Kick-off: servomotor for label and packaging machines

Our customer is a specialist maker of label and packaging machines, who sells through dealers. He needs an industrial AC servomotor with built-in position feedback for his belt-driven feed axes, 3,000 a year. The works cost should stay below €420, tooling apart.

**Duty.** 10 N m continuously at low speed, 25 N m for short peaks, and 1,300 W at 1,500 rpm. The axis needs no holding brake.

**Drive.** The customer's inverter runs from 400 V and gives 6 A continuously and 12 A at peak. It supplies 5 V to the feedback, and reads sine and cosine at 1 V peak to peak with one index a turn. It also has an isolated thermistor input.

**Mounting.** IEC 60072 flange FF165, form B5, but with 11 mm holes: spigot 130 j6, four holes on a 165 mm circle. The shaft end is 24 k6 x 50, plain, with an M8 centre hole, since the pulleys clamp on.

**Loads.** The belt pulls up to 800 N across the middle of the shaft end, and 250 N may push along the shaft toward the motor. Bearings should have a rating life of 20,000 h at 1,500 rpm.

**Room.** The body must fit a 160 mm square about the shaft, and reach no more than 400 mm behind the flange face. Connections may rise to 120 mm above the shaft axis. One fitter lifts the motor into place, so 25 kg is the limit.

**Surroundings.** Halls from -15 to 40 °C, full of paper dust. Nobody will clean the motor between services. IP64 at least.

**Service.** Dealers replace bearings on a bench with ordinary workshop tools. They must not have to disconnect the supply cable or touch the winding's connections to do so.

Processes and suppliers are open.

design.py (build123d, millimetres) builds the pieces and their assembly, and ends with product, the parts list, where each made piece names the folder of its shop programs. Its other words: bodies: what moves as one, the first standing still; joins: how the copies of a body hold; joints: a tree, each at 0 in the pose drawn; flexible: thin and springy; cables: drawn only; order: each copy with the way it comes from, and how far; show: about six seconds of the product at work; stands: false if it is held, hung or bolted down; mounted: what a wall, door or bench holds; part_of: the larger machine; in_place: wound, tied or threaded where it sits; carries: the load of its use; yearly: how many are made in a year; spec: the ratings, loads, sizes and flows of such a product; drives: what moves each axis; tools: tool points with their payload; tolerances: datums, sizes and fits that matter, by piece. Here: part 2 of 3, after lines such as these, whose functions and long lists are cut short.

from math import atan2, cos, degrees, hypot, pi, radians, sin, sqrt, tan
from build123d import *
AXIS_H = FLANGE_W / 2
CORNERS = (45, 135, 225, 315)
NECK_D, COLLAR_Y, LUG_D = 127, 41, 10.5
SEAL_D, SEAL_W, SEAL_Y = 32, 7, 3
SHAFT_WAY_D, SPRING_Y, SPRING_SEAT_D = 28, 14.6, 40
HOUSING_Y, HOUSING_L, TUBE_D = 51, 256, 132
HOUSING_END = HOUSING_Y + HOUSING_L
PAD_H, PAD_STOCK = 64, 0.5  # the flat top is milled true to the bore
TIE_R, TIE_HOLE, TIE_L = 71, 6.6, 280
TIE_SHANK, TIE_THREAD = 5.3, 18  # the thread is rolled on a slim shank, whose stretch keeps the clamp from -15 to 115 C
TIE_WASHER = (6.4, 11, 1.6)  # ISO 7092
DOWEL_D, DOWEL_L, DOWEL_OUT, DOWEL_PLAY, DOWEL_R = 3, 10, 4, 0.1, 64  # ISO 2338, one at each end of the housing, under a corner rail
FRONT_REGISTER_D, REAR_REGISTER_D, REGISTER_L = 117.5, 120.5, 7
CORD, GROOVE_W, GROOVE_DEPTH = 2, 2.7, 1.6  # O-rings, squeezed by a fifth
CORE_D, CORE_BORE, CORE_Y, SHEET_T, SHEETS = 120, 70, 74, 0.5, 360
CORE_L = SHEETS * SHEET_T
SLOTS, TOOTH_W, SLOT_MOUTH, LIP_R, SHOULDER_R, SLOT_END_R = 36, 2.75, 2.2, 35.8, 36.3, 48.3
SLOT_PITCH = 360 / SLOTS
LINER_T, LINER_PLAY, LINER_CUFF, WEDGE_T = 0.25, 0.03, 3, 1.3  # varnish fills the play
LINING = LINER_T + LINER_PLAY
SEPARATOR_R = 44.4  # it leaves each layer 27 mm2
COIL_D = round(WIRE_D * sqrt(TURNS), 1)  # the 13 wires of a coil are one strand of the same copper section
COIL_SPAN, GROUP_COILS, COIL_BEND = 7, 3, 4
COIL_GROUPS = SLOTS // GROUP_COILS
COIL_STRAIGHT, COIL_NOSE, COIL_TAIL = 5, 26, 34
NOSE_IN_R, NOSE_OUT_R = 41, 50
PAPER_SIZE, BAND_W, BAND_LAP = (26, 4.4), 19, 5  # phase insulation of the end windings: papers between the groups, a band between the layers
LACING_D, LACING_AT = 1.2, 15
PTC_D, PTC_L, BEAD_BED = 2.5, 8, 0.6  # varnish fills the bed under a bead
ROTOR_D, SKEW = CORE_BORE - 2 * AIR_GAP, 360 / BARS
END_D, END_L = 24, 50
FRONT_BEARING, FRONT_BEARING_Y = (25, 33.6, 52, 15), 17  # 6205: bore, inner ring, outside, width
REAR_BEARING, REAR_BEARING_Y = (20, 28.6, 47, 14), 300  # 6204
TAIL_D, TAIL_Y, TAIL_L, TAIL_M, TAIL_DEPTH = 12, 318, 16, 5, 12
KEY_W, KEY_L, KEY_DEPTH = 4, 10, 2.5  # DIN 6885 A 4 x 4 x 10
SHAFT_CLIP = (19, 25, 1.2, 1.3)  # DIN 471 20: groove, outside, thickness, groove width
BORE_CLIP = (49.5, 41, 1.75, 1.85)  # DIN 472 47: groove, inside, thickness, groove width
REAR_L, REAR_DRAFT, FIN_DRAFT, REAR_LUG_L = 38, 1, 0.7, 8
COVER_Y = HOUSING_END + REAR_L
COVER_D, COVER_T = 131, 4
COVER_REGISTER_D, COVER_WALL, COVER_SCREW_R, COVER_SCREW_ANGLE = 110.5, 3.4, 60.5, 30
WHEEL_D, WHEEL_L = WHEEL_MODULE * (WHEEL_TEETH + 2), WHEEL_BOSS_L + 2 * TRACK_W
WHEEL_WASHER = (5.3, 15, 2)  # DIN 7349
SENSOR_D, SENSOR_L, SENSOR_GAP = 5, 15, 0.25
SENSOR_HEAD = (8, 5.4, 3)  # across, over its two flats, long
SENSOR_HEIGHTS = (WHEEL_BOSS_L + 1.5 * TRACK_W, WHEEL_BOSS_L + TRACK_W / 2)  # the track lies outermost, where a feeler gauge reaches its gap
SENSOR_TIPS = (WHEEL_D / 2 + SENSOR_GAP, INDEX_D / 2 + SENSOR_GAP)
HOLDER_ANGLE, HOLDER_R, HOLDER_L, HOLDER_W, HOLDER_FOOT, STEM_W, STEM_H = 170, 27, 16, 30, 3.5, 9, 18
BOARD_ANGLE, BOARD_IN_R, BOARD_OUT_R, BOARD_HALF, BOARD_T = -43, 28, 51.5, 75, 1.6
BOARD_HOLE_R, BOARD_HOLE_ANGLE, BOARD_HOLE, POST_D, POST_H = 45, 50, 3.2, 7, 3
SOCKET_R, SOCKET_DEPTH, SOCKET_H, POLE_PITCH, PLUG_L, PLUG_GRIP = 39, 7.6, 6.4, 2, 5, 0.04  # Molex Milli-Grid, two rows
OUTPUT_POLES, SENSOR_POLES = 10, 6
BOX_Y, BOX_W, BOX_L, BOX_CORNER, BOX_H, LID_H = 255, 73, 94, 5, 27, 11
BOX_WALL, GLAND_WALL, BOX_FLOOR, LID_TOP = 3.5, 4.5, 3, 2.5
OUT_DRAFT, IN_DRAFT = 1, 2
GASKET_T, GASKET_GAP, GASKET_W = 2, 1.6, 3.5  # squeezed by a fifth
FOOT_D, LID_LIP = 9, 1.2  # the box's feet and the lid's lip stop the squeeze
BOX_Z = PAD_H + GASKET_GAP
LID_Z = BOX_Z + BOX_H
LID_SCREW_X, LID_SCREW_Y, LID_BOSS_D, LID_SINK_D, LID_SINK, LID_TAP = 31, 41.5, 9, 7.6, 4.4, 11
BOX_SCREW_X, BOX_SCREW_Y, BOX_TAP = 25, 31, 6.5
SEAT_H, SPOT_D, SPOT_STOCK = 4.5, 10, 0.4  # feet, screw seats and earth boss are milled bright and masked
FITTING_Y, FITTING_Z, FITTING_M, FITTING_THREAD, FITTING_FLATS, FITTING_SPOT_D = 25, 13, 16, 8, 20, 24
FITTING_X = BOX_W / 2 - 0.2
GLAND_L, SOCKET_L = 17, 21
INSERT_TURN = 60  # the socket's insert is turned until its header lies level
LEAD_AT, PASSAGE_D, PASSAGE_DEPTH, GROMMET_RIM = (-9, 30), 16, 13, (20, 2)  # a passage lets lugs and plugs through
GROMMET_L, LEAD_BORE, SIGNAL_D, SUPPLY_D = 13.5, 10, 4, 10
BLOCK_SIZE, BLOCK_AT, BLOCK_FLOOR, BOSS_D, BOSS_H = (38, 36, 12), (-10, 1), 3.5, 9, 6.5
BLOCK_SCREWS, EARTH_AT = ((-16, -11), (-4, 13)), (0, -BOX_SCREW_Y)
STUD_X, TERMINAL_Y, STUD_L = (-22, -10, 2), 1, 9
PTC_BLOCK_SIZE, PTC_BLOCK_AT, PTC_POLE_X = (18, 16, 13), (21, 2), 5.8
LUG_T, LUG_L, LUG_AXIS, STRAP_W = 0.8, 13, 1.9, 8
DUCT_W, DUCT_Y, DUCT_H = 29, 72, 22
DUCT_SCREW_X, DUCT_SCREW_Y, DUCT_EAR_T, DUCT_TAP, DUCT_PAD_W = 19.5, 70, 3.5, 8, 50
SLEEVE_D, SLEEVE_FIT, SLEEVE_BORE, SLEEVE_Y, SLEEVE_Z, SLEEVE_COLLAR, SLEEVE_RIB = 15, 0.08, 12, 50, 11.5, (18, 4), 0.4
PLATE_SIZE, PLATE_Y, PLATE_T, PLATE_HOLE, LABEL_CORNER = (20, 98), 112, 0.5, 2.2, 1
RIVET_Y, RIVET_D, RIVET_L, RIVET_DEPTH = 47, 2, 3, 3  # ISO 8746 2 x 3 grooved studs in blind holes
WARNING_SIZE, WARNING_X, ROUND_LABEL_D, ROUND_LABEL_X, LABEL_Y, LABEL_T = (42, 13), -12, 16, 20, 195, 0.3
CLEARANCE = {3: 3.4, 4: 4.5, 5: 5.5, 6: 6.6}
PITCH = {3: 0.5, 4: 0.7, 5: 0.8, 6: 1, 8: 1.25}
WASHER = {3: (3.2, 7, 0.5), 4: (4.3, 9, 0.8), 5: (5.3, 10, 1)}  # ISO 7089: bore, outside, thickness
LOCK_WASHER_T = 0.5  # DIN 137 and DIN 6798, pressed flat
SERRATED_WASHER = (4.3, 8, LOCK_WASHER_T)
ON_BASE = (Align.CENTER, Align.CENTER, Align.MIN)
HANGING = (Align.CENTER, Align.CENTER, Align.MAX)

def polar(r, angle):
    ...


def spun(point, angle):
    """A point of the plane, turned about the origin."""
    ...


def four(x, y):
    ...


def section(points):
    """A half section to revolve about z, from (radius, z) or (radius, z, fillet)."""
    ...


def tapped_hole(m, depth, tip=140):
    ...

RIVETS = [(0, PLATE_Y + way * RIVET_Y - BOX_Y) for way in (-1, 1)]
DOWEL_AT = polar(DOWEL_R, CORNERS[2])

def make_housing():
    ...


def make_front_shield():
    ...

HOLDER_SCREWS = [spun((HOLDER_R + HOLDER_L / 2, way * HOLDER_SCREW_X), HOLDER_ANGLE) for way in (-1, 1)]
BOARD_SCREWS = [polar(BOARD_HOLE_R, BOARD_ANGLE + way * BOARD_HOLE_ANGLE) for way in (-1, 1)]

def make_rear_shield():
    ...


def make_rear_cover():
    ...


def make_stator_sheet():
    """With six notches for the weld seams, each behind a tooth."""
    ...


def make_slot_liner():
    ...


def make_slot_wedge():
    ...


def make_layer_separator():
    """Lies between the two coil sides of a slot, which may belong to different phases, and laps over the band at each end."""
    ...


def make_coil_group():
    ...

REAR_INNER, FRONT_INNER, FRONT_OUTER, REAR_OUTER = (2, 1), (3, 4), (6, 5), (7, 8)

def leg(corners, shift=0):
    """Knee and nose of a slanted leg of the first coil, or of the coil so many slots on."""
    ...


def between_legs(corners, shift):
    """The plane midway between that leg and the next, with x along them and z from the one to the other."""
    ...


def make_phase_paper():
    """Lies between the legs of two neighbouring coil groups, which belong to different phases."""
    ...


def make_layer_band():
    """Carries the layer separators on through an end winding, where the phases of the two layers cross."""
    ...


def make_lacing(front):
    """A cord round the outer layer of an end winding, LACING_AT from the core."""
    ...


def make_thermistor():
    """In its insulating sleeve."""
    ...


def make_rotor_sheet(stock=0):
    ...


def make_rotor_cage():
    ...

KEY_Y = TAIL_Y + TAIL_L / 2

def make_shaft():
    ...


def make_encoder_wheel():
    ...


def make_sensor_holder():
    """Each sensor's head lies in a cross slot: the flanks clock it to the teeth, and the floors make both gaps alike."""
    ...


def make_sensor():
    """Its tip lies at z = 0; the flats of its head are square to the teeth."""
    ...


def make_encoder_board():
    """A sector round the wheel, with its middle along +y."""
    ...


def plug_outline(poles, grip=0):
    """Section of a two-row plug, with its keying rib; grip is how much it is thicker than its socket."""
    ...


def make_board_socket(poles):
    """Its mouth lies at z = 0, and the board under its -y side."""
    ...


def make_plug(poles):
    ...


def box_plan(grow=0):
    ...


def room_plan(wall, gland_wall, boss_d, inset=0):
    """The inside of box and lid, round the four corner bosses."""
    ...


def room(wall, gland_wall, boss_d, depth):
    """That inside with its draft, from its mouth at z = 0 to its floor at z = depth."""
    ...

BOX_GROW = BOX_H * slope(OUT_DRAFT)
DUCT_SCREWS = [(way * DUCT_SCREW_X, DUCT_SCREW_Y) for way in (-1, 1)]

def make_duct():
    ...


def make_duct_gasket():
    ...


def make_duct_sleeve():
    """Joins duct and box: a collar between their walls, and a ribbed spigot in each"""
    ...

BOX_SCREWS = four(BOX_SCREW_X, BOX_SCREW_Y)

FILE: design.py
# The bright seats in the box: one for each screw, lower where the earth strap lies under it, and the earth boss
SCREW_SEATS = [(x, y, SEAT_H - LUG_T * (x < 0 and y < 0)) for x, y in BOX_SCREWS]
EARTH_H = BOSS_H - SPOT_STOCK


def terminal_box_casting():
    hollow = room(BOX_WALL, GLAND_WALL, LID_BOSS_D, BOX_FLOOR - BOX_H)
    with BuildPart() as box:
        extrude(box_plan(BOX_GROW), BOX_H, taper=OUT_DRAFT)
        with Locations((0, 0, BOX_H)):
            add(hollow, mode=Mode.SUBTRACT)
        with Locations(*BLOCK_SCREWS, EARTH_AT, PTC_BLOCK_AT):
            Cone(BOSS_D / 2 + 0.5, BOSS_D / 2, BOSS_H, align=ON_BASE)
        with Locations(*BOX_SCREWS):
            Cone(FOOT_D / 2 - 0.3, FOOT_D / 2, GASKET_GAP + SPOT_STOCK, align=HANGING)
        with Locations(*[(x, y, z + SPOT_STOCK) for x, y, z in SCREW_SEATS]):
            Cone(FOOT_D / 2 + 0.1, FOOT_D / 2 - 0.2, BOX_FLOOR, align=HANGING)
        # The corner bosses are cored from both ends
        with Locations(*four(LID_SCREW_X, LID_SCREW_Y)):
            Cone(3.2, 2.4, BOX_H - LID_TAP - 4.5, align=ON_BASE, mode=Mode.SUBTRACT)
            with Locations((0, 0, BOX_H)):
                Cone(1.25, 1.6, LID_TAP - 1, align=HANGING, mode=Mode.SUBTRACT)
    return box.part


def make_terminal_box():
    """Its bright feet stand on the housing's bright flat, and a strap ties its earth screw to a screw in the housing."""
    lid_thread = tapped_hole(4, LID_TAP)
    with BuildPart() as box:
        add(terminal_box_casting())
        with Locations(*[(*p, BOX_H) for p in four(LID_SCREW_X, LID_SCREW_Y)]):
            add(lid_thread, mode=Mode.SUBTRACT)
        for places, d in ((BOX_SCREWS, CLEARANCE[4]), ([LEAD_AT], PASSAGE_D), ([*BLOCK_SCREWS, EARTH_AT], 4), ([PTC_BLOCK_AT], 3)):
            with Locations(*places):
                Cylinder(d / 2, 2 * BOSS_H, mode=Mode.SUBTRACT)
        with Locations(*SCREW_SEATS, (*EARTH_AT, EARTH_H)):
            Cylinder(SPOT_D / 2, 1, align=ON_BASE, mode=Mode.SUBTRACT)
        with Locations(*[(*p, -GASKET_GAP) for p in BOX_SCREWS]):
            Cylinder(SPOT_D / 2, 1, align=HANGING, mode=Mode.SUBTRACT)
        with Locations(Plane((0, BOX_L / 2 + 1, SLEEVE_Z), z_dir=(0, 1, 0))):
            Hole(SLEEVE_D / 2, 2 * BOX_WALL)
        with Locations(*[Plane((FITTING_X, way * FITTING_Y, FITTING_Z), z_dir=(1, 0, 0)) for way in (-1, 1)]):
            Cylinder(FITTING_M / 2, GLAND_WALL + 1.5, align=HANGING, mode=Mode.SUBTRACT)
            Cylinder(FITTING_SPOT_D / 2, 2, align=ON_BASE, mode=Mode.SUBTRACT)
    return box.part


def lid_room():
    """The hollow of the lid, and the gasket's rebate inside its lip"""
    hollow = room(BOX_WALL, BOX_WALL, LID_BOSS_D + 2, LID_H - LID_TOP - GASKET_GAP)
    with BuildPart() as inside:
        extrude(box_plan(-LID_LIP), GASKET_GAP, taper=IN_DRAFT)
        with Locations((0, 0, GASKET_GAP)):
            add(hollow)
    return inside.part


def make_lid():
    hollow = lid_room()
    with BuildPart() as lid:
        extrude(box_plan(), LID_H, taper=OUT_DRAFT)
        fillet(lid.edges().group_by(Axis.Z)[-1], 1)
        add(hollow, mode=Mode.SUBTRACT)
        with Locations(*four(LID_SCREW_X, LID_SCREW_Y)):
            seat = LID_H - LID_SINK
            Cone(CLEARANCE[4] / 2 + 0.35, CLEARANCE[4] / 2, seat, align=ON_BASE, mode=Mode.SUBTRACT)
            with Locations((0, 0, seat)):
                Cone(LID_SINK_D / 2 - 0.15, LID_SINK_D / 2 + 0.15, LID_SINK, align=ON_BASE, mode=Mode.SUBTRACT)
    return lid.part


def make_box_gasket():
    """A self-adhesive frame."""
    with BuildPart() as gasket:
        with BuildSketch():
            add(box_plan(BOX_GROW))
            add(box_plan(BOX_GROW - GASKET_W), mode=Mode.SUBTRACT)
        extrude(amount=GASKET_T)
    return gasket.part


def make_lid_gasket():
    edge = LID_LIP + 0.3
    with BuildPart() as gasket:
        with BuildSketch():
            add(box_plan(-edge))
            add(room_plan(edge + GASKET_W, edge + GASKET_W, LID_BOSS_D + 2), mode=Mode.SUBTRACT)
            with Locations(*four(LID_SCREW_X, LID_SCREW_Y)):
                Circle(CLEARANCE[4] / 2, mode=Mode.SUBTRACT)
        extrude(amount=GASKET_T)
    return gasket.part


def make_rating_plate():
    with BuildPart() as plate:
        with BuildSketch():
            RectangleRounded(*PLATE_SIZE, LABEL_CORNER)
            with Locations((0, -RIVET_Y), (0, RIVET_Y)):
                Circle(PLATE_HOLE / 2, mode=Mode.SUBTRACT)
        extrude(amount=PLATE_T)
    return plate.part


def make_warning_label():
    with BuildPart() as label:
        with BuildSketch():
            RectangleRounded(*WARNING_SIZE, LABEL_CORNER)
        extrude(amount=LABEL_T)
    return label.part


def make_round_label():
    with BuildPart() as label:
        Cylinder(ROUND_LABEL_D / 2, LABEL_T, align=ON_BASE)
    return label.part


# ---------------------------------------------------------------- bought parts

def make_turned(points):
    with BuildPart() as part:
        revolve(section(points), Axis.Z)
    return part.part


def make_ring(bore, outside, width):
    return make_turned([(bore / 2, 0), (outside / 2, 0), (outside / 2, width), (bore / 2, width)])


def raceway(r, width):
    """Corners of the groove in which a bearing's balls run."""
    return [(r, 0.3 * width), (r - 1, 0.4 * width), (r - 1, 0.6 * width), (r, 0.7 * width)]


def make_inner_ring(bore, inner, outside, width):
    r = bore / 2
    return make_turned([(r + 0.6, 0), (inner / 2, 0), *raceway(inner / 2, width), (inner / 2, width), (r + 0.6, width), (r, width - 0.6), (r, 0.6)])


def make_outer_ring(bore, inner, outside, width):
    """With its balls and shields."""
    r, gap = outside / 2, inner / 2 + 0.03
    return make_turned([(gap, width), *reversed(raceway(gap, width)), (gap, 0), (r - 0.6, 0), (r, 0.6), (r, width - 0.6), (r - 0.6, width)])


def make_screw(m, length, head_d, head_h, key, dome=0):
    """A screw with its head on z = 0; dome narrows the top of a button or pan head."""
    r, c = m / 2, 0.12 * m
    rim = (head_d / 2, head_h * (0.3 if dome else 0.9))
    crown = [(head_d / 2 - 0.35 * dome, head_h * 0.7), (head_d / 2 - dome, head_h)] if dome else [(head_d / 2 - 0.1 * head_h, head_h)]
    with BuildPart() as screw:
        revolve(section([(0, -length), (r - c, -length), (r, c - length), (r, 0), (head_d / 2, 0), rim, *crown, (0, head_h)]), Axis.Z)
        with BuildSketch(Plane.XY.offset(head_h)):
            RegularPolygon(key / 2, 6, major_radius=False)
        extrude(amount=-0.55 * head_h, mode=Mode.SUBTRACT)
    return screw.part


def make_cap_screw(m, length):
    head_d, key = {3: (5.5, 2.5), 4: (7, 3), 5: (8.5, 4), 6: (10, 5)}[m]
    return make_screw(m, length, head_d, m, key)


def make_tie_bolt():
    r, slim, start = 6 / 2, TIE_SHANK / 2, TIE_THREAD - TIE_L
    with BuildPart() as bolt:
        add(make_cap_screw(6, TIE_L))
        revolve(section([(r + 1, -4), (r, -4), (slim, -5), (slim, start + 1), (r, start), (r + 1, start)]), Axis.Z, mode=Mode.SUBTRACT)
    return bolt.part


def make_button_screw(m, length):
    head_d, key = {3: (5.7, 2), 4: (7.6, 2.5)}[m]
    return make_screw(m, length, head_d, 0.55 * m, key, dome=0.45 * m)


def make_plate_rivet():
    """Its grooves swell the shank above its size."""
    r, head_r, head_h = RIVET_D / 2 + 0.02, 3.7 / 2, 1.3
    with BuildPart() as rivet:
        with BuildSketch(Plane.XZ):
            with BuildLine():
                Polyline((0, head_h), (0, -RIVET_L), (r - 0.2, -RIVET_L), (r, 0.4 - RIVET_L), (r, 0), (head_r, 0))
                TangentArc((0, head_h), (head_r, 0), tangent=(1, 0))
            make_face()
        revolve(axis=Axis.Z)
    return rivet.part


def make_nut():
    with BuildPart() as nut:
        with BuildSketch():
            RegularPolygon(7 / 2, 6, major_radius=False)
            Circle(4 / 2, mode=Mode.SUBTRACT)
        extrude(amount=3.2)
    return nut.part


def o_ring_bore(register_d):
    """The stock size that is stretched a little onto the floor of a register's groove."""
    return int(register_d - 2 * GROOVE_DEPTH)


def make_o_ring(register_d):
    with BuildPart() as ring:
        Torus((o_ring_bore(register_d) + CORD) / 2, CORD / 2)
    return ring.part


def make_shaft_seal():
    """Its closed back lies at z = 0, and its lip bears on the journal."""
    lip, r = FRONT_BEARING[0] / 2 - 0.4, SEAL_D / 2 + 0.1
    return make_turned([(lip + 0.8, 0), (r, 0), (r, SEAL_W - 0.5), (r - 0.5, SEAL_W), (r - 1.1, SEAL_W), (r - 1.1, 1.5), (lip + 2, 1.5), (lip + 2, 5.5), (lip + 0.7, 5.5), (lip, 4.8), (lip, 3.8), (lip + 0.8, 2.5)])


# Bore, outside, strip, waves, and how far it is drawn into the bearing. Free it is 3.6 high, so it presses with about 150 N
WAVE_SPRING = (44, 51.5, 0.6, 4, 0.2)


def make_wave_spring():
    bore, outside, strip, waves, press = WAVE_SPRING
    rise = FRONT_BEARING_Y - SPRING_Y - strip + press
    with BuildPart() as wave:
        for n in range(9):
            angle, z = n * 45 / waves, rise * (1 - cos(n * pi / 4)) / 2
            with BuildSketch(Plane((0, 0, z), x_dir=(*polar(1, angle), 0), z_dir=(*polar(1, angle - 90), 0))):
                with Locations((bore / 2, 0)):
                    Rectangle((outside - bore) / 2, strip, align=Align.MIN)
        loft()
    with BuildPart() as spring:
        with PolarLocations(0, waves):
            add(wave.part)
    return spring.part


def make_circlip(groove, free, thickness, _):
    """An open ring that sits in a groove of that diameter, with two eyes for the pliers."""
    way = 1 if free > groove else -1
    eye = groove / 2 + way * 2.4
    with BuildPart() as clip:
        with BuildSketch():
            Circle(max(groove, free) / 2)
            Circle(min(groove, free) / 2, mode=Mode.SUBTRACT)
            with Locations(*[spun((eye, side * 3.6), 0) for side in (-1, 1)]):
                Circle(2)
                Circle(1, mode=Mode.SUBTRACT)
            Rectangle(groove, 3, align=(Align.MIN, Align.CENTER), mode=Mode.SUBTRACT)
        extrude(amount=thickness)
    return clip.part


def make_key():
    with BuildPart() as key:
        with BuildSketch():
            SlotOverall(KEY_L, KEY_W)
        extrude(amount=KEY_W)
    return key.part


def make_dowel():
    r, c = DOWEL_D / 2 + 0.005, 0.3
    return make_turned([(0, 0), (r - c, 0), (r, c), (r, DOWEL_L - c), (r - c, DOWEL_L), (0, DOWEL_L)])


def make_lock_washer(m):
    return make_ring(*WASHER[m][:2], LOCK_WASHER_T)


def make_grommet(bore):
    """Its rim lies on z = 0, and its barb springs out under the wall."""
    (rim, height), r, barb = GROMMET_RIM, PASSAGE_D / 2 + 0.1, 2 - GROMMET_L
    return make_turned([(bore / 2, -GROMMET_L), (r - 0.6, -GROMMET_L), (r + 0.7, barb), (r, barb), (r, 0), (rim / 2, 0), (rim / 2, height, 0.8), (bore / 2, height, 1)])


def make_fitting(body_d, length):
    """An M16 x 1.5 fitting: thread, hexagon foot, round body and hexagon head."""
    head_l = 4
    with BuildPart() as fitting:
        Cylinder(FITTING_M / 2, FITTING_THREAD, align=HANGING)
        Cylinder(body_d / 2, length - head_l - 1, align=ON_BASE)
        Cylinder(body_d / 2 - 2, length - head_l, align=ON_BASE)
        for z, flats, height in ((0, FITTING_FLATS, 3), (length - head_l, 17.5, head_l)):
            with BuildSketch(Plane.XY.offset(z)):
                RegularPolygon(flats / 2, 6, major_radius=False)
                Circle(flats * 0.56, mode=Mode.INTERSECT)
            extrude(amount=height)
    return fitting.part


def make_power_gland():
    """Its sealing ring closes on the supply cable and takes its pull; a contact ring behind it takes the cable's screens."""
    with BuildPart() as gland:
        add(make_fitting(19, GLAND_L))
        way, grip = SUPPLY_D / 2 + 0.5, SUPPLY_D / 2
        revolve(section([(0, -FITTING_THREAD), (way, -FITTING_THREAD), (way, 4), (grip, 5), (grip, 11), (way, 12), (way, GLAND_L), (0, GLAND_L)]), Axis.Z, mode=Mode.SUBTRACT)
    return gland.part


def make_signal_socket():
    """Twelve poles under a screw cap, and a keyed header at its back."""
    with BuildPart() as socket:
        add(make_fitting(18, SOCKET_L))
        with Locations(Plane((0, 0, -FITTING_THREAD), x_dir=(*polar(1, INSERT_TURN), 0), z_dir=(0, 0, -1))):
            add(extrude(plug_outline(OUTPUT_POLES), -PLUG_L, mode=Mode.PRIVATE), mode=Mode.SUBTRACT)
    return socket.part


def make_terminal_block():
    """Three M4 studs between barriers, with its screws sunk clear of the lugs; its origin lies under the middle of the box."""
    width, depth, height = BLOCK_SIZE
    with BuildPart() as block:
        with BuildSketch():
            with Locations(BLOCK_AT):
                RectangleRounded(width, depth, 2)
            with Locations(*BLOCK_SCREWS):
                Circle(CLEARANCE[4] / 2, mode=Mode.SUBTRACT)
        extrude(amount=height)
        with Locations(*[(*p, BLOCK_FLOOR) for p in BLOCK_SCREWS]):
            Cylinder(WASHER[4][1] / 2 + 0.2, height, align=ON_BASE, mode=Mode.SUBTRACT)
        with Locations(*[((a + b) / 2, TERMINAL_Y, height) for a, b in zip(STUD_X, STUD_X[1:])]):
            Box(1.2, 14, 8, align=ON_BASE)
        with Locations(*[(x, TERMINAL_Y, height) for x in STUD_X]):
            Cylinder(4 / 2, STUD_L, align=ON_BASE)
    return block.part


def make_thermistor_block():
    """Two screw clamps, sunk in a ceramic body, with wire entries at both ends."""
    width, depth, height = PTC_BLOCK_SIZE
    with BuildPart() as block:
        with BuildSketch():
            RectangleRounded(width, depth, 1.5)
            Circle(CLEARANCE[3] / 2, mode=Mode.SUBTRACT)
        extrude(amount=height)
        with Locations((0, 0, height)):
            with GridLocations(2 * PTC_POLE_X, depth / 2, 2, 2):
                Hole(2, 3)
        with Locations(*[Plane((0, way * depth / 2, height / 2), x_dir=(1, 0, 0), z_dir=(0, way, 0)) for way in (-1, 1)]):
            with GridLocations(2 * PTC_POLE_X, 0, 2, 1):
                Hole(1.5, 3)
    return block.part


def make_earth_strap():
    """Flat braid between two eyes: from the earth boss at the origin along -x, down to the seat of a box screw."""
    length, drop, run = EARTH_AT[0] + BOX_SCREW_X, EARTH_H - SEAT_H + LUG_T, BOSS_D / 2 + 2
    underside = [(STRAP_W, 0), (-run, 0), (run - length, -drop), (-length - STRAP_W, -drop)]
    with BuildPart() as strap:
        with BuildSketch(Plane.XZ):
            Polygon(*underside, *[(x, z + LUG_T) for x, z in reversed(underside)], align=None)
        extrude(amount=STRAP_W, both=True)
        with BuildSketch():
            with Locations((-length / 2, 0)):
                SlotCenterToCenter(length, STRAP_W)
            with Locations((0, 0), (-length, 0)):
                Circle(WASHER[4][0] / 2, mode=Mode.SUBTRACT)
        extrude(amount=BOSS_H, both=True, mode=Mode.INTERSECT)
    return strap.part


def make_ring_lug(m):
    """A crimp lug, with its barrel along +y."""
    with BuildPart() as lug:
        with BuildSketch():
            Circle(m)
            Rectangle(3, LUG_L - 3, align=(Align.CENTER, Align.MIN))
            Circle(m / 2 + 0.15, mode=Mode.SUBTRACT)
        extrude(amount=LUG_T)
        with BuildSketch(Plane.XZ.offset(-LUG_L)):
            with Locations((0, LUG_AXIS)):
                Circle(LUG_AXIS - 0.1)
        extrude(amount=6)
    return lug.part


# ---------------------------------------------------------------- places

MOTOR = Plane((0, 0, AXIS_H), x_dir=(-1, 0, 0), z_dir=(0, 1, 0)).location


def on_axis(y, angle=0, at=(0, 0)):
    """A place y behind the flange face, turned about the motor's axis."""
    return MOTOR * Pos(*at, y) * Rot(0, 0, angle)


def on_top(x, y, z):
    """A place by the terminal box: x and y from its middle, z above the motor's axis."""
    return Pos(x, BOX_Y + y, AXIS_H + z)


def socket_place(way):
    """Where a socket's mouth lies on the board: at the end toward the duct (1) or toward the sensors (-1)."""
    return Rot(0, 0, 90 + way * BOARD_HALF) * Plane((SOCKET_R, 0, BOARD_T + SOCKET_H / 2), x_dir=(-way, 0, 0), z_dir=(0, way, 0)).location


def on_wall(way, out):
    """A place before the gland's (-1) or the socket's (1) spot face."""
    return on_top(FITTING_X + out, way * FITTING_Y, BOX_Z + FITTING_Z) * Rot(0, 90, 0) * Rot(0, 0, 30)


BOARD = on_axis(TAIL_Y + POST_H, BOARD_ANGLE - 90)
SENSORS = [on_axis(TAIL_Y + z, HOLDER_ANGLE) * Pos(tip, 0, 0) * Rot(0, 90, 0) for z, tip in zip(SENSOR_HEIGHTS, SENSOR_TIPS)]
SOCKET_BACK = on_wall(1, GASKET_GAP - FITTING_THREAD) * Rot(0, 0, INSERT_TURN) * Rot(180, 0, 0)
BLOCK_Z = BOX_Z + BOSS_H
TERMINAL_Z, EARTH_Z = BLOCK_Z + BLOCK_SIZE[2], BOX_Z + EARTH_H
TIE_Y, WHEEL_END, HOLDER_TOP, BOARD_TOP = HOUSING_END + REAR_LUG_L, TAIL_Y + WHEEL_L, TAIL_Y + HOLDER_FOOT + WASHER[3][2], TAIL_Y + POST_H + BOARD_T
BOX_SEATS = [on_top(*p, BOX_Z + SEAT_H) for p in BOX_SCREWS]
DUCT_SEATS = [on_top(*p, BOX_Z + DUCT_EAR_T) for p in DUCT_SCREWS]
BLOCK_SEATS = [on_top(*p, BLOCK_Z + BLOCK_FLOOR) for p in BLOCK_SCREWS]
NUT_SEATS = [on_top(x, TERMINAL_Y, TERMINAL_Z + 2 * LUG_T + WASHER[4][2]) for x in STUD_X]
EARTH_SEAT = on_top(*EARTH_AT, EARTH_Z + 2 * LUG_T + WASHER[4][2])
HOLDER_SEATS, BOARD_SEATS = [on_axis(HOLDER_TOP, 0, p) for p in HOLDER_SCREWS], [on_axis(BOARD_TOP, 0, p) for p in BOARD_SCREWS]
PTC_BLOCK_SEAT = on_top(*PTC_BLOCK_AT, BLOCK_Z + PTC_BLOCK_SIZE[2])
WHEEL_SEAT, ON_LOCK_WASHER = on_axis(WHEEL_END + WHEEL_WASHER[2]), Pos(0, 0, LOCK_WASHER_T)
TAILS_Y = CORE_Y + CORE_L + COIL_TAIL
GROUP_PLACES = [on_axis(CORE_Y, n * GROUP_COILS * SLOT_PITCH) for n in range(COIL_GROUPS)]


def paper_place(corners):
    """On the first leg of a group, toward the group before."""
    gap = between_legs(corners, -1)
    return gap.offset(gap.to_local_coords(leg(corners)[0]).Z - COIL_D / 2 - LINING).location


PAPER_PLACES = [group * paper_place(corners) for corners in (FRONT_INNER, REAR_INNER, FRONT_OUTER, REAR_OUTER) for group in GROUP_PLACES]


def bead_place():
    """In the rear end winding, between its layers: in the valley between the second and third inner legs of a group, with z along them."""
    valley, (knee, _) = between_legs(REAR_INNER, 1), leg(REAR_INNER, 1)
    half_gap = valley.to_local_coords(knee).Z
    outward = valley.y_dir if valley.y_dir.dot(Vector(valley.origin.X, valley.origin.Y)) > 0 else -valley.y_dir
    return Plane(valley.origin + outward * (sqrt(((COIL_D + PTC_D) / 2) ** 2 - half_gap ** 2) + BEAD_BED), z_dir=valley.x_dir).location


PTC_GROUPS = (3, 4, 5)  # one of each phase
BEADS = [GROUP_PLACES[group] * bead_place() for group in PTC_GROUPS]


def tail_angle(group, last):
    """Where the first or the last tail of a coil group stands."""
    return (GROUP_COILS * group + (COIL_SPAN - 1) / 2 + GROUP_COILS * last) * SLOT_PITCH


if __name__ == "__main__":
    stator_sheet, rotor_sheet, liner, wedge, coils = make_stator_sheet(), make_rotor_sheet(), make_slot_liner(), make_slot_wedge(), make_coil_group()
    tie_bolt, tie_washer, m4x10, m4x12, m4x16 = make_tie_bolt(), make_ring(*TIE_WASHER), make_cap_screw(4, 10), make_cap_screw(4, 12), make_cap_screw(4, 16)
    cover_screw, m3x10, m3x6, serrated_washer = make_button_screw(4, 12), make_cap_screw(3, 10), make_cap_screw(3, 6), make_ring(*SERRATED_WASHER)
    sensor, nut, washer, m3_washer, m4_lock, m3_lock = make_sensor(), make_nut(), make_ring(*WASHER[4]), make_ring(*WASHER[3]), make_lock_washer(4), make_lock_washer(3)
    separator, paper, band, dowel, fitting_seal = make_layer_separator(), make_phase_paper(), make_layer_band(), make_dowel(), make_ring(FITTING_M, FITTING_FLATS, GASKET_T)
    phase_lug, thermistor, rivet, signal_plug = make_ring_lug(4), make_thermistor(), make_plate_rivet(), make_plug(OUTPUT_POLES)
    assembly = Compound(children=[
        on_axis(HOUSING_Y) * make_housing(),  # Housing-1
        on_axis(0) * make_front_shield(),  # Front shield-1
        on_axis(HOUSING_END) * make_rear_shield(),  # Rear shield-1
        on_axis(COVER_Y) * make_rear_cover(),  # Rear cover-1
        *[on_axis(y, 0, DOWEL_AT) * dowel for y in (HOUSING_Y - DOWEL_OUT, HOUSING_END + DOWEL_OUT - DOWEL_L)],  # Dowel
        *[on_axis(TIE_Y, 0, polar(TIE_R, a)) * tie_washer for a in CORNERS],  # Tie washer
        *[on_axis(TIE_Y + TIE_WASHER[2], 0, polar(TIE_R, a)) * tie_bolt for a in CORNERS],  # Tie bolt
        *[on_axis(COVER_Y + COVER_T, 0, polar(COVER_SCREW_R, COVER_SCREW_ANGLE + 90 * n)) * cover_screw for n in range(4)],  # Cover screw
        on_axis(HOUSING_Y + REGISTER_L / 2) * make_o_ring(FRONT_REGISTER_D),  # Front O-ring-1
        on_axis(HOUSING_END - REGISTER_L / 2) * make_o_ring(REAR_REGISTER_D),  # Rear O-ring-1
        on_axis(COVER_Y - REGISTER_L / 2) * make_o_ring(COVER_REGISTER_D),  # Cover O-ring-1
        *[on_axis(CORE_Y + n * SHEET_T) * stator_sheet for n in range(SHEETS)],  # Stator sheet

        *[on_axis(CORE_Y - LINER_CUFF, n * SLOT_PITCH) * liner for n in range(SLOTS)],  # Slot liner
        *[on_axis(CORE_Y - LINER_CUFF, n * SLOT_PITCH) * wedge for n in range(SLOTS)],  # Slot wedge
        *[on_axis(CORE_Y + CORE_L / 2, n * SLOT_PITCH) * Plane.YZ.offset(SEPARATOR_R).location * separator for n in range(SLOTS)],  # Layer separator
        *[place * coils for place in GROUP_PLACES],  # Coil group
        *[place * paper for place in PAPER_PLACES],  # Phase paper
        *[on_axis(y) * band for y in (CORE_Y - LINER_CUFF - BAND_W, CORE_Y + CORE_L + LINER_CUFF)],  # Layer band
        *[place * thermistor for place in BEADS],  # Thermistor
        on_axis(CORE_Y - LACING_AT) * make_lacing(True),  # Front lacing-1
        on_axis(CORE_Y + CORE_L + LACING_AT) * make_lacing(False),  # Rear lacing-1
        on_axis(0) * make_shaft(),  # Shaft-1
        *[on_axis(CORE_Y + n * SHEET_T, SKEW * (n + 0.5) / SHEETS) * rotor_sheet for n in range(SHEETS)],  # Rotor sheet
        on_axis(CORE_Y) * make_rotor_cage(),  # Rotor cage-1
        on_axis(FRONT_BEARING_Y) * make_inner_ring(*FRONT_BEARING),  # Front bearing inner ring-1
        on_axis(FRONT_BEARING_Y) * make_outer_ring(*FRONT_BEARING),  # Front bearing outer ring-1
        on_axis(REAR_BEARING_Y) * make_inner_ring(*REAR_BEARING),  # Rear bearing inner ring-1
        on_axis(REAR_BEARING_Y) * make_outer_ring(*REAR_BEARING),  # Rear bearing outer ring-1
        on_axis(SPRING_Y) * make_wave_spring(),  # Wave spring-1
        on_axis(SEAL_Y) * make_shaft_seal(),  # Shaft seal-1
        on_axis(REAR_BEARING_Y - BORE_CLIP[2], 90) * make_circlip(*BORE_CLIP),  # Bore circlip-1
        on_axis(REAR_BEARING_Y + REAR_BEARING[3], 90) * make_circlip(*SHAFT_CLIP),  # Shaft circlip-1
        on_axis(KEY_Y, 0, (TAIL_D / 2 - KEY_DEPTH, 0)) * Rot(0, 90, 0) * make_key(),  # Key-1
        on_axis(TAIL_Y) * make_encoder_wheel(),  # Encoder wheel-1
        on_axis(WHEEL_END) * make_ring(*WHEEL_WASHER),  # Wheel washer-1
        WHEEL_SEAT * make_lock_washer(TAIL_M),  # Lock washer M5-1
        WHEEL_SEAT * ON_LOCK_WASHER * make_cap_screw(TAIL_M, 12),  # Wheel screw-1
        on_axis(TAIL_Y, HOLDER_ANGLE) * Pos(HOLDER_R, 0, 0) * make_sensor_holder(),  # Sensor holder-1
        SENSORS[0] * sensor,  # Track sensor-1
        SENSORS[1] * sensor,  # Index sensor-1
        *[on_axis(TAIL_Y + HOLDER_FOOT, 0, p) * m3_washer for p in HOLDER_SCREWS],  # Holder washer
        *[seat * ON_LOCK_WASHER * m3x10 for seat in HOLDER_SEATS],  # Holder screw
        BOARD * make_encoder_board(),  # Encoder board-1
        *[seat * ON_LOCK_WASHER * m3x6 for seat in BOARD_SEATS],  # Board screw
        BOARD * socket_place(1) * make_board_socket(OUTPUT_POLES),  # Output header-1
        *[place * signal_plug for place in (BOARD * socket_place(1), SOCKET_BACK)],  # Signal plug
        BOARD * socket_place(-1) * make_board_socket(SENSOR_POLES),  # Sensor header-1
        BOARD * socket_place(-1) * make_plug(SENSOR_POLES),  # Sensor plug-1
        on_top(0, 0, PAD_H) * make_duct_gasket(),  # Duct gasket-1
        on_top(0, 0, BOX_Z) * make_duct(),  # Duct-1
        *[seat * ON_LOCK_WASHER * m4x12 for seat in DUCT_SEATS],  # Duct screw
        on_top(0, SLEEVE_Y, BOX_Z + SLEEVE_Z) * Rot(-90, 0, 0) * make_duct_sleeve(),  # Duct sleeve-1
        on_top(0, 0, PAD_H) * make_box_gasket(),  # Box gasket-1
        on_top(0, 0, BOX_Z) * make_terminal_box(),  # Terminal box-1
        *[seat * ON_LOCK_WASHER * m4x12 for seat in BOX_SEATS],  # Box screw
        *[seat * serrated_washer for seat in (*BOX_SEATS, *DUCT_SEATS)],  # Serrated washer
        on_top(*LEAD_AT, BOX_Z + BOX_FLOOR) * make_grommet(LEAD_BORE),  # Lead grommet-1
        on_top(0, DUCT_Y, PAD_H) * make_grommet(SIGNAL_D),  # Signal grommet-1
        on_top(0, 0, BLOCK_Z) * make_terminal_block(),  # Terminal block-1
        *[seat * ON_LOCK_WASHER * m4x10 for seat in BLOCK_SEATS],  # Block screw
        *[on_top(x, TERMINAL_Y, TERMINAL_Z) * phase_lug for x in STUD_X],  # Phase lug
        *[on_top(x, TERMINAL_Y, TERMINAL_Z + LUG_T) * Rot(0, 0, 180) * phase_lug for x in STUD_X],  # Supply lug
        *[seat * Pos(0, 0, -WASHER[4][2]) * washer for seat in (*NUT_SEATS, EARTH_SEAT)],  # Washer
        *[seat * ON_LOCK_WASHER * nut for seat in NUT_SEATS],  # Terminal nut
        on_top(*PTC_BLOCK_AT, BLOCK_Z) * make_thermistor_block(),  # Thermistor block-1
        PTC_BLOCK_SEAT * ON_LOCK_WASHER * make_cap_screw(3, 20),  # Thermistor block screw-1
        on_top(*EARTH_AT, EARTH_Z) * make_earth_strap(),  # Earth strap-1
        on_top(*EARTH_AT, EARTH_Z + LUG_T) * Rot(0, 0, -90) * phase_lug,  # Earth lug-1
        EARTH_SEAT * ON_LOCK_WASHER * make_button_screw(4, 10),  # Earth screw-1
        *[seat * m4_lock for seat in (*BLOCK_SEATS, *NUT_SEATS, EARTH_SEAT)],  # Lock washer M4
        *[seat * m3_lock for seat in (*HOLDER_SEATS, *BOARD_SEATS, PTC_BLOCK_SEAT)],  # Lock washer M3
        *[on_wall(way, (GASKET_GAP - GASKET_T) / 2) * fitting_seal for way in (-1, 1)],  # Fitting seal
        on_wall(-1, GASKET_GAP) * make_power_gland(),  # Power gland-1
        on_wall(1, GASKET_GAP) * make_signal_socket(),  # Signal socket-1
        on_top(0, 0, LID_Z + (GASKET_GAP - GASKET_T) / 2) * make_lid_gasket(),  # Lid gasket-1
        on_top(0, 0, LID_Z) * make_lid(),  # Lid-1
        *[on_top(*p, LID_Z + LID_H - LID_SINK) * m4x16 for p in four(LID_SCREW_X, LID_SCREW_Y)],  # Lid screw
        Pos(0, PLATE_Y, AXIS_H + PAD_H) * make_rating_plate(),  # Rating plate-1
        *[on_top(*p, PAD_H + PLATE_T) * rivet for p in RIVETS],  # Plate rivet
        Pos(WARNING_X, LABEL_Y, AXIS_H + PAD_H) * make_warning_label(),  # Warning label-1
        Pos(ROUND_LABEL_X, LABEL_Y, AXIS_H + PAD_H) * make_round_label(),  # Round label-1
    ])


# ---------------------------------------------------------------- product

def copies(name, count):
    return [f"{name}-{n + 1}" for n in range(count)]


def made(name, material, finish, **more):
    return {name: {"folder": name.lower().replace(" ", "_"), "material": material, "finish": finish, **more}}


def thread(d, pitch, start, end, male=False):
    return {"male": male, "d": d, "pitch": pitch, "from": list(start), "to": list(end)}


def held_to(*fits):
    """Round faces about a piece's axis, each as (diameter, z, band on that diameter)."""
    return {"features": [{"at": [d / 2, 0, z], "size": band} for d, z, band in fits]}


def put(names, way, travel):
    return {"put": [names] if isinstance(names, str) else names, "from": way, "travel": travel}


FRONT, REAR, TOP, RIGHT = [0, -1, 0], [0, 1, 0], [0, 0, 1], [1, 0, 0]
BLACK = "#26262a paint"
# With 156 turns a phase and 4.5 mWb a pole, 10 N m take 5.1 A, and 300 V at 1,500 rpm; the peak of 25 N m takes 10 A at 360 V.
RATED_TORQUE, PEAK_TORQUE, RATED_RPM = 10, 25, 1500
RADIAL_LOAD, AXIAL_LOAD, LOAD_POINT = 800, 250, [0, -END_L / 2, AXIS_H]
stator_sheets, rotor_sheets, liners, wedges = copies("Stator sheet", SHEETS), copies("Rotor sheet", SHEETS), copies("Slot liner", SLOTS), copies("Slot wedge", SLOTS)
coil_groups, separators = copies("Coil group", COIL_GROUPS), copies("Layer separator", SLOTS)
papers, bands, beads = copies("Phase paper", len(PAPER_PLACES)), copies("Layer band", 2), copies("Thermistor", 3)
m4_locks, m3_locks, washers, serrated_washers = copies("Lock washer M4", 6), copies("Lock washer M3", 5), copies("Washer", 4), copies("Serrated washer", 6)
REGISTER_LANDS = (1, REGISTER_L - 1)  # before and behind the O-ring's groove
lug_threads = [thread(6, PITCH[6], (*polar(TIE_R, a), HOUSING_Y), (*polar(TIE_R, a), COLLAR_Y)) for a in CORNERS]
fitting_thread = [thread(FITTING_M, 1.5, (0, 0, 0), (0, 0, -FITTING_THREAD), male=True)]


def heading(place, local):
    return list((place * Pos(*local)).position - place.position)


def sideways(place, inward):
    """Which way along a place's y leads toward the motor's axis, or away from it."""
    way, at = Vector(heading(place, (0, 1, 0))), place.position
    return 1 if (way.X * at.X + way.Z * (at.Z - AXIS_H) < 0) == inward else -1


def inside(r, angle, y, out=0, around=0, back=0):
    """A point of a cable in the motor, and its way there: outward, round the axis and toward the rear."""
    place = on_axis(y, angle) * Pos(r, 0, 0)
    return ["frame", list(place.position), heading(place, (out, around, back))]


def above(x, y, z, way):
    """A point of a cable by the terminal box."""
    return ["frame", list(on_top(x, y, z).position), list(way)]


def cable(d, finish, points):
    return {"d": d, "finish": finish, "through": points}


def run(r, start, end, y):
    """Points round the axis from one angle to another."""
    steps = max(1, round(abs(end - start) / 35))
    return [inside(r, start + (end - start) * k / steps, y, around=1 if end > start else -1) for k in range(steps + 1)]


def jumper(r, start, end, run_r, rise):
    """From one tail round the end winding to another."""
    bend = degrees(rise / r) * (1.3 if end > start else -1.3)
    return [inside(r, start, TAILS_Y, back=1), *run(run_r, start + bend, end - bend, TAILS_Y + rise), inside(r, end, TAILS_Y, back=-1)]


def through_grommet(shift):
    """Up through the lead grommet; shift is the place in its bore."""
    return [above(LEAD_AT[0] + shift[0], LEAD_AT[1] + shift[1], BOX_Z + BOX_FLOOR + z, TOP) for z in (-GROMMET_L, GROMMET_RIM[1])]


def lead(r, start, run_r, rise, shift, terminal_x):
    """From a tail round to the grommet, up through it, and forward to a terminal's lug."""
    way = 1 if start < 90 else -1
    turn_up = degrees(atan2(NOSE_OUT_R, -LEAD_AT[0] - shift[0])) - way * 32
    first = start + way * degrees(rise / r) * 1.3
    return [inside(r, start, TAILS_Y, back=1), *run(run_r, first, turn_up, TAILS_Y + rise), *through_grommet(shift),
            above(terminal_x, TERMINAL_Y + LUG_L, TERMINAL_Z + LUG_AXIS, FRONT)]


def out_of_winding(bead, side):
    """A lead of a thermistor: from the bead along its valley, and out between two noses of its coil group, on their inner (-1) or outer (1) side."""
    angle = tail_angle(PTC_GROUPS[bead], False) + 1.5 * SLOT_PITCH
    start = BEADS[bead] * Pos(0, 0, PTC_L / 2)
    return angle, [["frame", list(start.position), heading(start, (0, 0, 1))], inside(PTC_RUN_R + 0.7 * side, angle, CORE_Y + CORE_L + COIL_NOSE + 1, back=1)]


def backward(points):
    return [[body, at, [-v for v in way]] for body, at, way in reversed(points)]


# Rails, both from the inverter, which holds their fuses, current limits and stop circuit:
#   Up to 400 V three-phase, 5.1 A rated and 10 A peak: power gland, studs U V W, 1 mm2 leads, four coil groups a phase in series, star point.
#   Its earth core ends on the earth screw, which the strap ties to the housing; its screens end in the gland.
#   5 V, 0.15 A: signal socket, screened cable of four twisted pairs with a plug at each end, encoder board, both sensors.
#   Sine, cosine and index go back the same way, each as a pair with 1 V peak to peak on 120 ohm; the screen ends on the socket's shell.
# The three PTC beads lie in series, sleeved over their own insulation, and end on a block of their own. A screened pair in the power cable puts them
# on the inverter's isolated thermistor input, which cuts the power; they have no link with the 5 V rail or its socket. There is no brake or fan.
FIRST_GROUPS, PHASE_COLOURS, CORE_OFFSET = (8, 4, 0), ("black", "brown", "grey"), 1.8
PTC_RUN_R, PTC_RUN_Y, PTC_LEAD_D = (NOSE_IN_R + NOSE_OUT_R) / 2, TAILS_Y - 2.5, 1.2
FITTING_END = FITTING_X + GASKET_GAP - FITTING_THREAD
in_gland = lambda x, y=0, z=0: above(x, y - FITTING_Y, BOX_Z + FITTING_Z + z, RIGHT)
# The inverter's cable, with four cores of 1 mm2 and a pair, is drawn only as far as the gland's mouth
cables = [cable(SUPPLY_D, "black rubber", [in_gland(FITTING_END), in_gland(FITTING_END + FITTING_THREAD + GLAND_L)]),
          cable(2, "#7fae2e rubber", [above(EARTH_AT[0] + LUG_L, EARTH_AT[1], EARTH_Z + LUG_T + LUG_AXIS, RIGHT), in_gland(FITTING_END, -CORE_OFFSET, -CORE_OFFSET)])]
for colour, stud, (side, up) in zip(PHASE_COLOURS, STUD_X, ((-1, 1), (1, 1), (1, -1))):
    side, up = side * CORE_OFFSET, up * CORE_OFFSET
    cables.append(cable(2, f"{colour} rubber", [
        above(stud, TERMINAL_Y - LUG_L, TERMINAL_Z + LUG_T + LUG_AXIS, FRONT), in_gland(stud + 11, side, up + 4), in_gland(FITTING_END, side, up)]))
for first, colour, rise, shift, stud in zip(FIRST_GROUPS, PHASE_COLOURS, (12, 9.5, 7), ((-1.8, -1), (0, 0.6), (1.8, -1)), STUD_X):
    cables.append(cable(2, f"{colour} rubber", lead(NOSE_IN_R, tail_angle(first, False), 39, rise, shift, stud)))
    for pole, last in enumerate((True, False, True)):
        ends = [tail_angle(first + GROUP_COILS * (pole + k), last) for k in (0, 1)]
        cables.append(cable(2, "#e8d9a8 plastic", jumper(NOSE_OUT_R if last else NOSE_IN_R, *ends, 48 if last else 43, rise)))
star = sorted(tail_angle(first + 3 * GROUP_COILS, False) % 360 for first in FIRST_GROUPS)
cables += [cable(2, "blue rubber", jumper(NOSE_IN_R, a, b, 38, 14.5)) for a, b in zip(star, star[1:])]
for bead in (0, 1):
    (a, leaving), (b, arriving) = out_of_winding(bead, 1), out_of_winding(bead + 1, -1)
    cables.append(cable(PTC_LEAD_D, "white silicone", [*leaving, *run(PTC_RUN_R, a + 7, b - 7, PTC_RUN_Y), *backward(arriving)]))
PTC_ENTRY_Y, PTC_ENTRY_Z = PTC_BLOCK_SIZE[1] / 2 - 3, BLOCK_Z + PTC_BLOCK_SIZE[2] / 2
for bead, side, behind in ((0, -1, 0), (2, 1, 1.5)):
    angle, leaving = out_of_winding(bead, side)
    pole_x, lane_y = PTC_BLOCK_AT[0] - side * PTC_POLE_X, BLOCK_AT[1] + BLOCK_SIZE[1] / 2 + 2.2 - 0.7 * side
    cables.append(cable(PTC_LEAD_D, "white silicone", [
        *leaving, *run(PTC_RUN_R, angle - 8, 95, PTC_RUN_Y + 1 + behind), *through_grommet((-1.2 * side, 2.8)), above(3, lane_y + 4, BOX_Z + SLEEVE_Z - 3, (1, -0.6, 0)),
        above(pole_x - 5, lane_y - 2, BOX_Z + SLEEVE_Z - 2, (1, -0.4, 0)), *[above(pole_x, PTC_BLOCK_AT[1] + PTC_ENTRY_Y + y, PTC_ENTRY_Z, FRONT) for y in (3, 0)]]))
    cables.append(cable(1, "white plastic", [
        *[above(pole_x, PTC_BLOCK_AT[1] - PTC_ENTRY_Y - y, PTC_ENTRY_Z, FRONT) for y in (0, 3)], in_gland(FITTING_END, -0.55 * side)]))
PLUG_Y, PLUG_TURN = BOARD_TOP + SOCKET_H / 2, BOARD_HALF + degrees(2 / SOCKET_R)
for z, tip, side in zip(SENSOR_HEIGHTS, SENSOR_TIPS, (1.5, -1.5)):
    cables.append(cable(2, "black rubber", [
        inside(tip + SENSOR_L + SENSOR_HEAD[2], HOLDER_ANGLE, TAIL_Y + z, out=1), inside(51, HOLDER_ANGLE + 10, TAIL_Y + z, around=1),
        inside(SOCKET_R + side, BOARD_ANGLE - PLUG_TURN, PLUG_Y, around=1)]))
SIGNAL_BEND = 13
cables.append(cable(SIGNAL_D, "grey rubber", [
    inside(SOCKET_R, BOARD_ANGLE + PLUG_TURN, PLUG_Y, around=1), inside(SOCKET_R - 1, 75, BOX_Y + DUCT_Y, around=1), above(0, DUCT_Y, PAD_H - GROMMET_L, TOP),
    above(0, DUCT_Y, BOX_Z + FITTING_Z - SIGNAL_BEND, TOP), above(0, DUCT_Y - SIGNAL_BEND, BOX_Z + FITTING_Z, FRONT),
    above(0, FITTING_Y + SIGNAL_BEND + 2, BOX_Z + FITTING_Z, FRONT), above(SIGNAL_BEND + 2, FITTING_Y, BOX_Z + FITTING_Z, RIGHT),
    above(FITTING_END - 2, FITTING_Y, BOX_Z + FITTING_Z, RIGHT)]))

product = {
    "name": "Asynchronous AC servomotor, 10 N m",
    "yearly": 3000,
    "pieces": {
        **made("Housing", "aluminium 6061-T6", BLACK),
        **made("Front shield", "aluminium A356", "aluminium", threads=lug_threads),  # its face is bare, but its neck and rim are painted black
        **made("Rear shield", "aluminium A356", BLACK),
        **made("Rear cover", "aluminium A380", BLACK),
        **made("Stator sheet", "electrical steel M400-50A", "steel"),
        # The winding's insulation is class F or better
        **made("Slot liner", "aramid paper", "white plastic", flexible=True),
        **made("Layer separator", "aramid paper", "white plastic"),
        **made("Phase paper", "aramid paper", "white plastic"),
        **made("Layer band", "aramid paper", "white plastic", flexible=True),
        **made("Slot wedge", "pultruded GRP", "#8a5a2b plastic"),
        **made("Coil group", "copper", "copper"),
        **made("Shaft", "steel C45", "steel"),
        **made("Rotor sheet", "electrical steel M400-50A", "steel"),
        **made("Rotor cage", "aluminium A380", "aluminium"),
        **made("Encoder wheel", "free-cutting steel 11SMnPb30", "zinc steel"),
        **made("Sensor holder", "aluminium 6063-T6", "aluminium"),
        **made("Encoder board", "FR4", "green plastic"),
        **made("Terminal box", "aluminium A380", BLACK),
        **made("Lid", "aluminium A380", BLACK),
        **made("Duct", "aluminium A380", BLACK),
        # The body reaches 115 C, so all seals are FKM
        **made("Box gasket", "rubber FKM", "black rubber"),
        **made("Lid gasket", "rubber FKM", "black rubber"),
        **made("Duct gasket", "rubber FKM", "black rubber"),
        **made("Duct sleeve", "rubber FKM", "black rubber"),
        **made("Rating plate", "aluminium 5052-H32", "aluminium"),
        **made("Warning label", "PET", "#d98f7c plastic"),
        **made("Round label", "PET", "#c9cacc plastic"),
        # Tie bolts are set to 5.5 N m: 4.6 kN each, 3 at -15 C and 9 at 115 C
        # They, the cover screws and the lid screws have thread locker; all other screws and nuts have lock washers
        "Tie bolt": {"bought": f"tie bolt M6 x {TIE_L}, socket head, reduced shank, 8.8", "material": "steel", "finish": "blackened steel",
                     "threads": [thread(6, PITCH[6], (0, 0, TIE_THREAD - TIE_L), (0, 0, -TIE_L), male=True)]},
        "Tie washer": {"bought": "small washer ISO 7092 6.4 x 11 x 1.6", "material": "steel", "finish": "blackened steel"},
        "Dowel": {"bought": f"ISO2338 {DOWEL_D}x{DOWEL_L}"},
        "Serrated washer": {"bought": "serrated lock washer DIN 6798 A 4.3", "material": "spring steel", "finish": "zinc steel"},
        **{f"Lock washer M{m}": {"bought": f"DIN137 M{m}"} for m in WASHER},
        "Cover screw": {"bought": "ISO7380 M4x12", "finish": "blackened steel"},
        "Lid screw": {"bought": "ISO4762 M4x16", "finish": "blackened steel"},
        "Box screw": {"bought": "ISO4762 M4x12"},
        "Duct screw": {"bought": "ISO4762 M4x12", "finish": "blackened steel"},
        "Block screw": {"bought": "ISO4762 M4x10"},
        "Wheel screw": {"bought": "ISO4762 M5x12"},
        "Holder screw": {"bought": "ISO4762 M3x10"},
        "Board screw": {"bought": "ISO4762 M3x6"},
        "Thermistor block screw": {"bought": "ISO4762 M3x20"},
        "Earth screw": {"bought": "ISO7380 M4x10"},
        "Plate rivet": {"bought": "grooved stud ISO 8746 2 x 3", "material": "steel", "finish": "blackened steel"},
        "Terminal nut": {"bought": "ISO4032 M4", "finish": "brass"},
        "Washer": {"bought": "ISO7089 M4", "finish": "brass"},
        "Holder washer": {"bought": "ISO7089 M3"},
        "Wheel washer": {"bought": "thick washer DIN 7349 5.3 x 15 x 2", "material": "steel", "finish": "zinc steel"},
        "Front O-ring": {"bought": f"ORING {o_ring_bore(FRONT_REGISTER_D)}x{CORD}", "material": "rubber FKM"},
        "Rear O-ring": {"bought": f"ORING {o_ring_bore(REAR_REGISTER_D)}x{CORD}", "material": "rubber FKM"},
        "Cover O-ring": {"bought": f"ORING {o_ring_bore(COVER_REGISTER_D)}x{CORD}", "material": "rubber FKM"},
        # Both bearings are 2Z C3, with steel shields and polyurea grease for 160 C; their balls and shields are drawn as part of the outer ring
        "Front bearing inner ring": {"bought": "BEARING 6205"},
        "Front bearing outer ring": {"bought": "BEARING 6205"},
        "Rear bearing inner ring": {"bought": "BEARING 6204"},
        "Rear bearing outer ring": {"bought": "BEARING 6204"},
        "Wave spring": {"bought": "wave spring washer 44 x 51.5 x 0.6 for a 6205, 3.6 high when free", "material": "spring steel", "finish": "blackened steel", "flexible": True},
        "Shaft seal": {"bought": "radial shaft seal 25 x 32 x 7", "material": "rubber FKM", "finish": "black rubber"},
        "Bore circlip": {"bought": "circlip DIN 472 47 x 1.75", "material": "spring steel", "finish": "blackened steel", "flexible": True},
        "Shaft circlip": {"bought": "circlip DIN 471 20 x 1.2", "material": "spring steel", "finish": "blackened steel", "flexible": True},
        "Key": {"bought": "parallel key DIN 6885 A 4 x 4 x 10", "material": "steel C45", "finish": "steel"},
        "Front lacing": {"bought": "polyester lacing cord 1.2", "material": "fabric", "finish": "white cloth"},
        "Rear lacing": {"bought": "polyester lacing cord 1.2", "material": "fabric", "finish": "white cloth"},
        "Thermistor": {"bought": "PTC thermistor DIN 44082, 150 C, with reinforced insulation for 4 kV", "finish": "blue plastic", "grams": 0.3},
        "Track sensor": {"bought": "sine and cosine field-plate sensor with bias magnet, module 0.5, 5 V, 90 mV peak to peak", "finish": "black plastic", "grams": 2},
        "Index sensor": {"bought": "differential field-plate sensor with bias magnet, 5 V", "finish": "black plastic", "grams": 2},
        "Output header": {"bought": "Molex Milli-Grid header, 2 x 5, side entry, 125 C", "finish": "black plastic", "grams": 0.7},
        "Signal plug": {"bought": "Molex Milli-Grid plug, 2 x 5, keyed, 125 C", "finish": "black plastic", "grams": 0.5},
        "Sensor header": {"bought": "Molex Milli-Grid header, 2 x 3, side entry, 125 C", "finish": "black plastic", "grams": 0.5},
        "Sensor plug": {"bought": "Molex Milli-Grid plug, 2 x 3, keyed, 125 C", "finish": "black plastic", "grams": 0.3},
        "Lead grommet": {"bought": f"barbed grommet {PASSAGE_D} / {LEAD_BORE}", "material": "silicone", "finish": "black rubber"},
        "Signal grommet": {"bought": f"slit barbed grommet {PASSAGE_D} / {SIGNAL_D}", "material": "silicone", "finish": "black rubber"},
        "Fitting seal": {"bought": "sealing washer 16 x 20 x 2 for M16", "material": "rubber FKM", "finish": "black rubber"},
        "Terminal block": {"bought": "terminal board 500 V 16 A, 3 x M4", "material": "bakelite", "finish": "#c8b48c plastic", "grams": 26,
                           "threads": [thread(4, PITCH[4], (x, TERMINAL_Y, BLOCK_SIZE[2]), (x, TERMINAL_Y, BLOCK_SIZE[2] + STUD_L), male=True) for x in STUD_X]},
        "Thermistor block": {"bought": "ceramic terminal block, 2 poles, 450 V", "finish": "white plastic", "grams": 9},
        "Earth strap": {"bought": "earth strap, tinned copper braid 4 mm2, two M4 eyes", "material": "copper", "finish": "tin"},
        **{lug: {"bought": "crimp ring terminal M4, 1 mm2", "material": "copper", "finish": "tin"} for lug in ("Phase lug", "Supply lug", "Earth lug")},
        "Power gland": {"bought": "EMC cable gland M16 x 1.5 with pressure screw, IP65", "material": "brass", "finish": BLACK, "threads": fitting_thread},
        "Signal socket": {"bought": "12-pole signal socket M16 x 1.5 with cap and rear header, IP65", "material": "brass", "finish": BLACK, "grams": 28, "threads": fitting_thread},
    },
    "bodies": {
        "frame": ["Housing-1"],
        "rotor": ["Shaft-1", *rotor_sheets, "Rotor cage-1", "Front bearing inner ring-1", "Rear bearing inner ring-1", "Shaft circlip-1", "Key-1",
                  "Encoder wheel-1", "Wheel washer-1", "Lock washer M5-1", "Wheel screw-1"],
    },
    "joints": [{"name": "shaft", "type": "hinge", "on": "frame", "moves": "rotor", "at": [0, 0, AXIS_H], "axis": REAR}],
    "drives": [{"joint": "shaft", "by": ["Coil group-1", "Rotor cage-1"], "rated": RATED_TORQUE, "peak": PEAK_TORQUE, "speed": RATED_RPM * 6, "brake": False}],
    "tools": [{"on": "Shaft-1", "at": LOAD_POINT, "payload_kg": RADIAL_LOAD / 10}],
    "joins": [
        *[[sheet, "Housing-1", "press"] for sheet in stator_sheets],  # shrunk into the heated housing
        *[[pin, "Housing-1", "press"] for pin in copies("Dowel", 2)],
        *[[sheet, "Shaft-1", "press"] for sheet in rotor_sheets],  # shrunk on hot
        *[[a, b, "weld"] for a, b in zip(stator_sheets, stator_sheets[1:])],  # laser seams along the six notches
        *[["Rotor cage-1", sheet, "overmould"] for sheet in rotor_sheets],
        *[[liner_copy, "Stator sheet-1", "glue"] for liner_copy in liners],
        *[[strip, liner_copy, "glue"] for strip, liner_copy in zip(wedges + separators, 2 * liners)],
        *[[group, liners[n * GROUP_COILS], "glue"] for n, group in enumerate(coil_groups)],
        *[[paper_copy, group, "glue"] for paper_copy, group in zip(papers, 4 * coil_groups)],
        *[[band_copy, separators[0], "glue"] for band_copy in bands],
        *[[bead, coil_groups[g], "glue"] for bead, g in zip(beads, PTC_GROUPS)],
        ["Front lacing-1", "Coil group-1", "tie"],
        ["Rear lacing-1", "Coil group-1", "tie"],
        ["Front bearing inner ring-1", "Shaft-1", "press"],
        ["Rear bearing inner ring-1", "Shaft-1", "press"],
        ["Shaft seal-1", "Front shield-1", "press"],
        ["Track sensor-1", "Sensor holder-1", "glue"],
        ["Index sensor-1", "Sensor holder-1", "glue"],
        ["Output header-1", "Encoder board-1", "solder"],
        ["Sensor header-1", "Encoder board-1", "solder"],
        ["Signal plug-1", "Output header-1", "press"],  # the plugs hold by a friction lock, and pull out by hand
        ["Signal plug-2", "Signal socket-1", "press"],
        ["Sensor plug-1", "Sensor header-1", "press"],
        ["Lead grommet-1", "Terminal box-1", "press"],
        ["Signal grommet-1", "Rear shield-1", "press"],
        ["Duct sleeve-1", "Terminal box-1", "press"],
        ["Box gasket-1", "Housing-1", "glue"],
        ["Duct gasket-1", "Rear shield-1", "glue"],
        *[[rivet_copy, "Housing-1", "press"] for rivet_copy in copies("Plate rivet", 2)],
        *[[label, "Housing-1", "glue"] for label in ("Warning label-1", "Round label-1")],
    ],
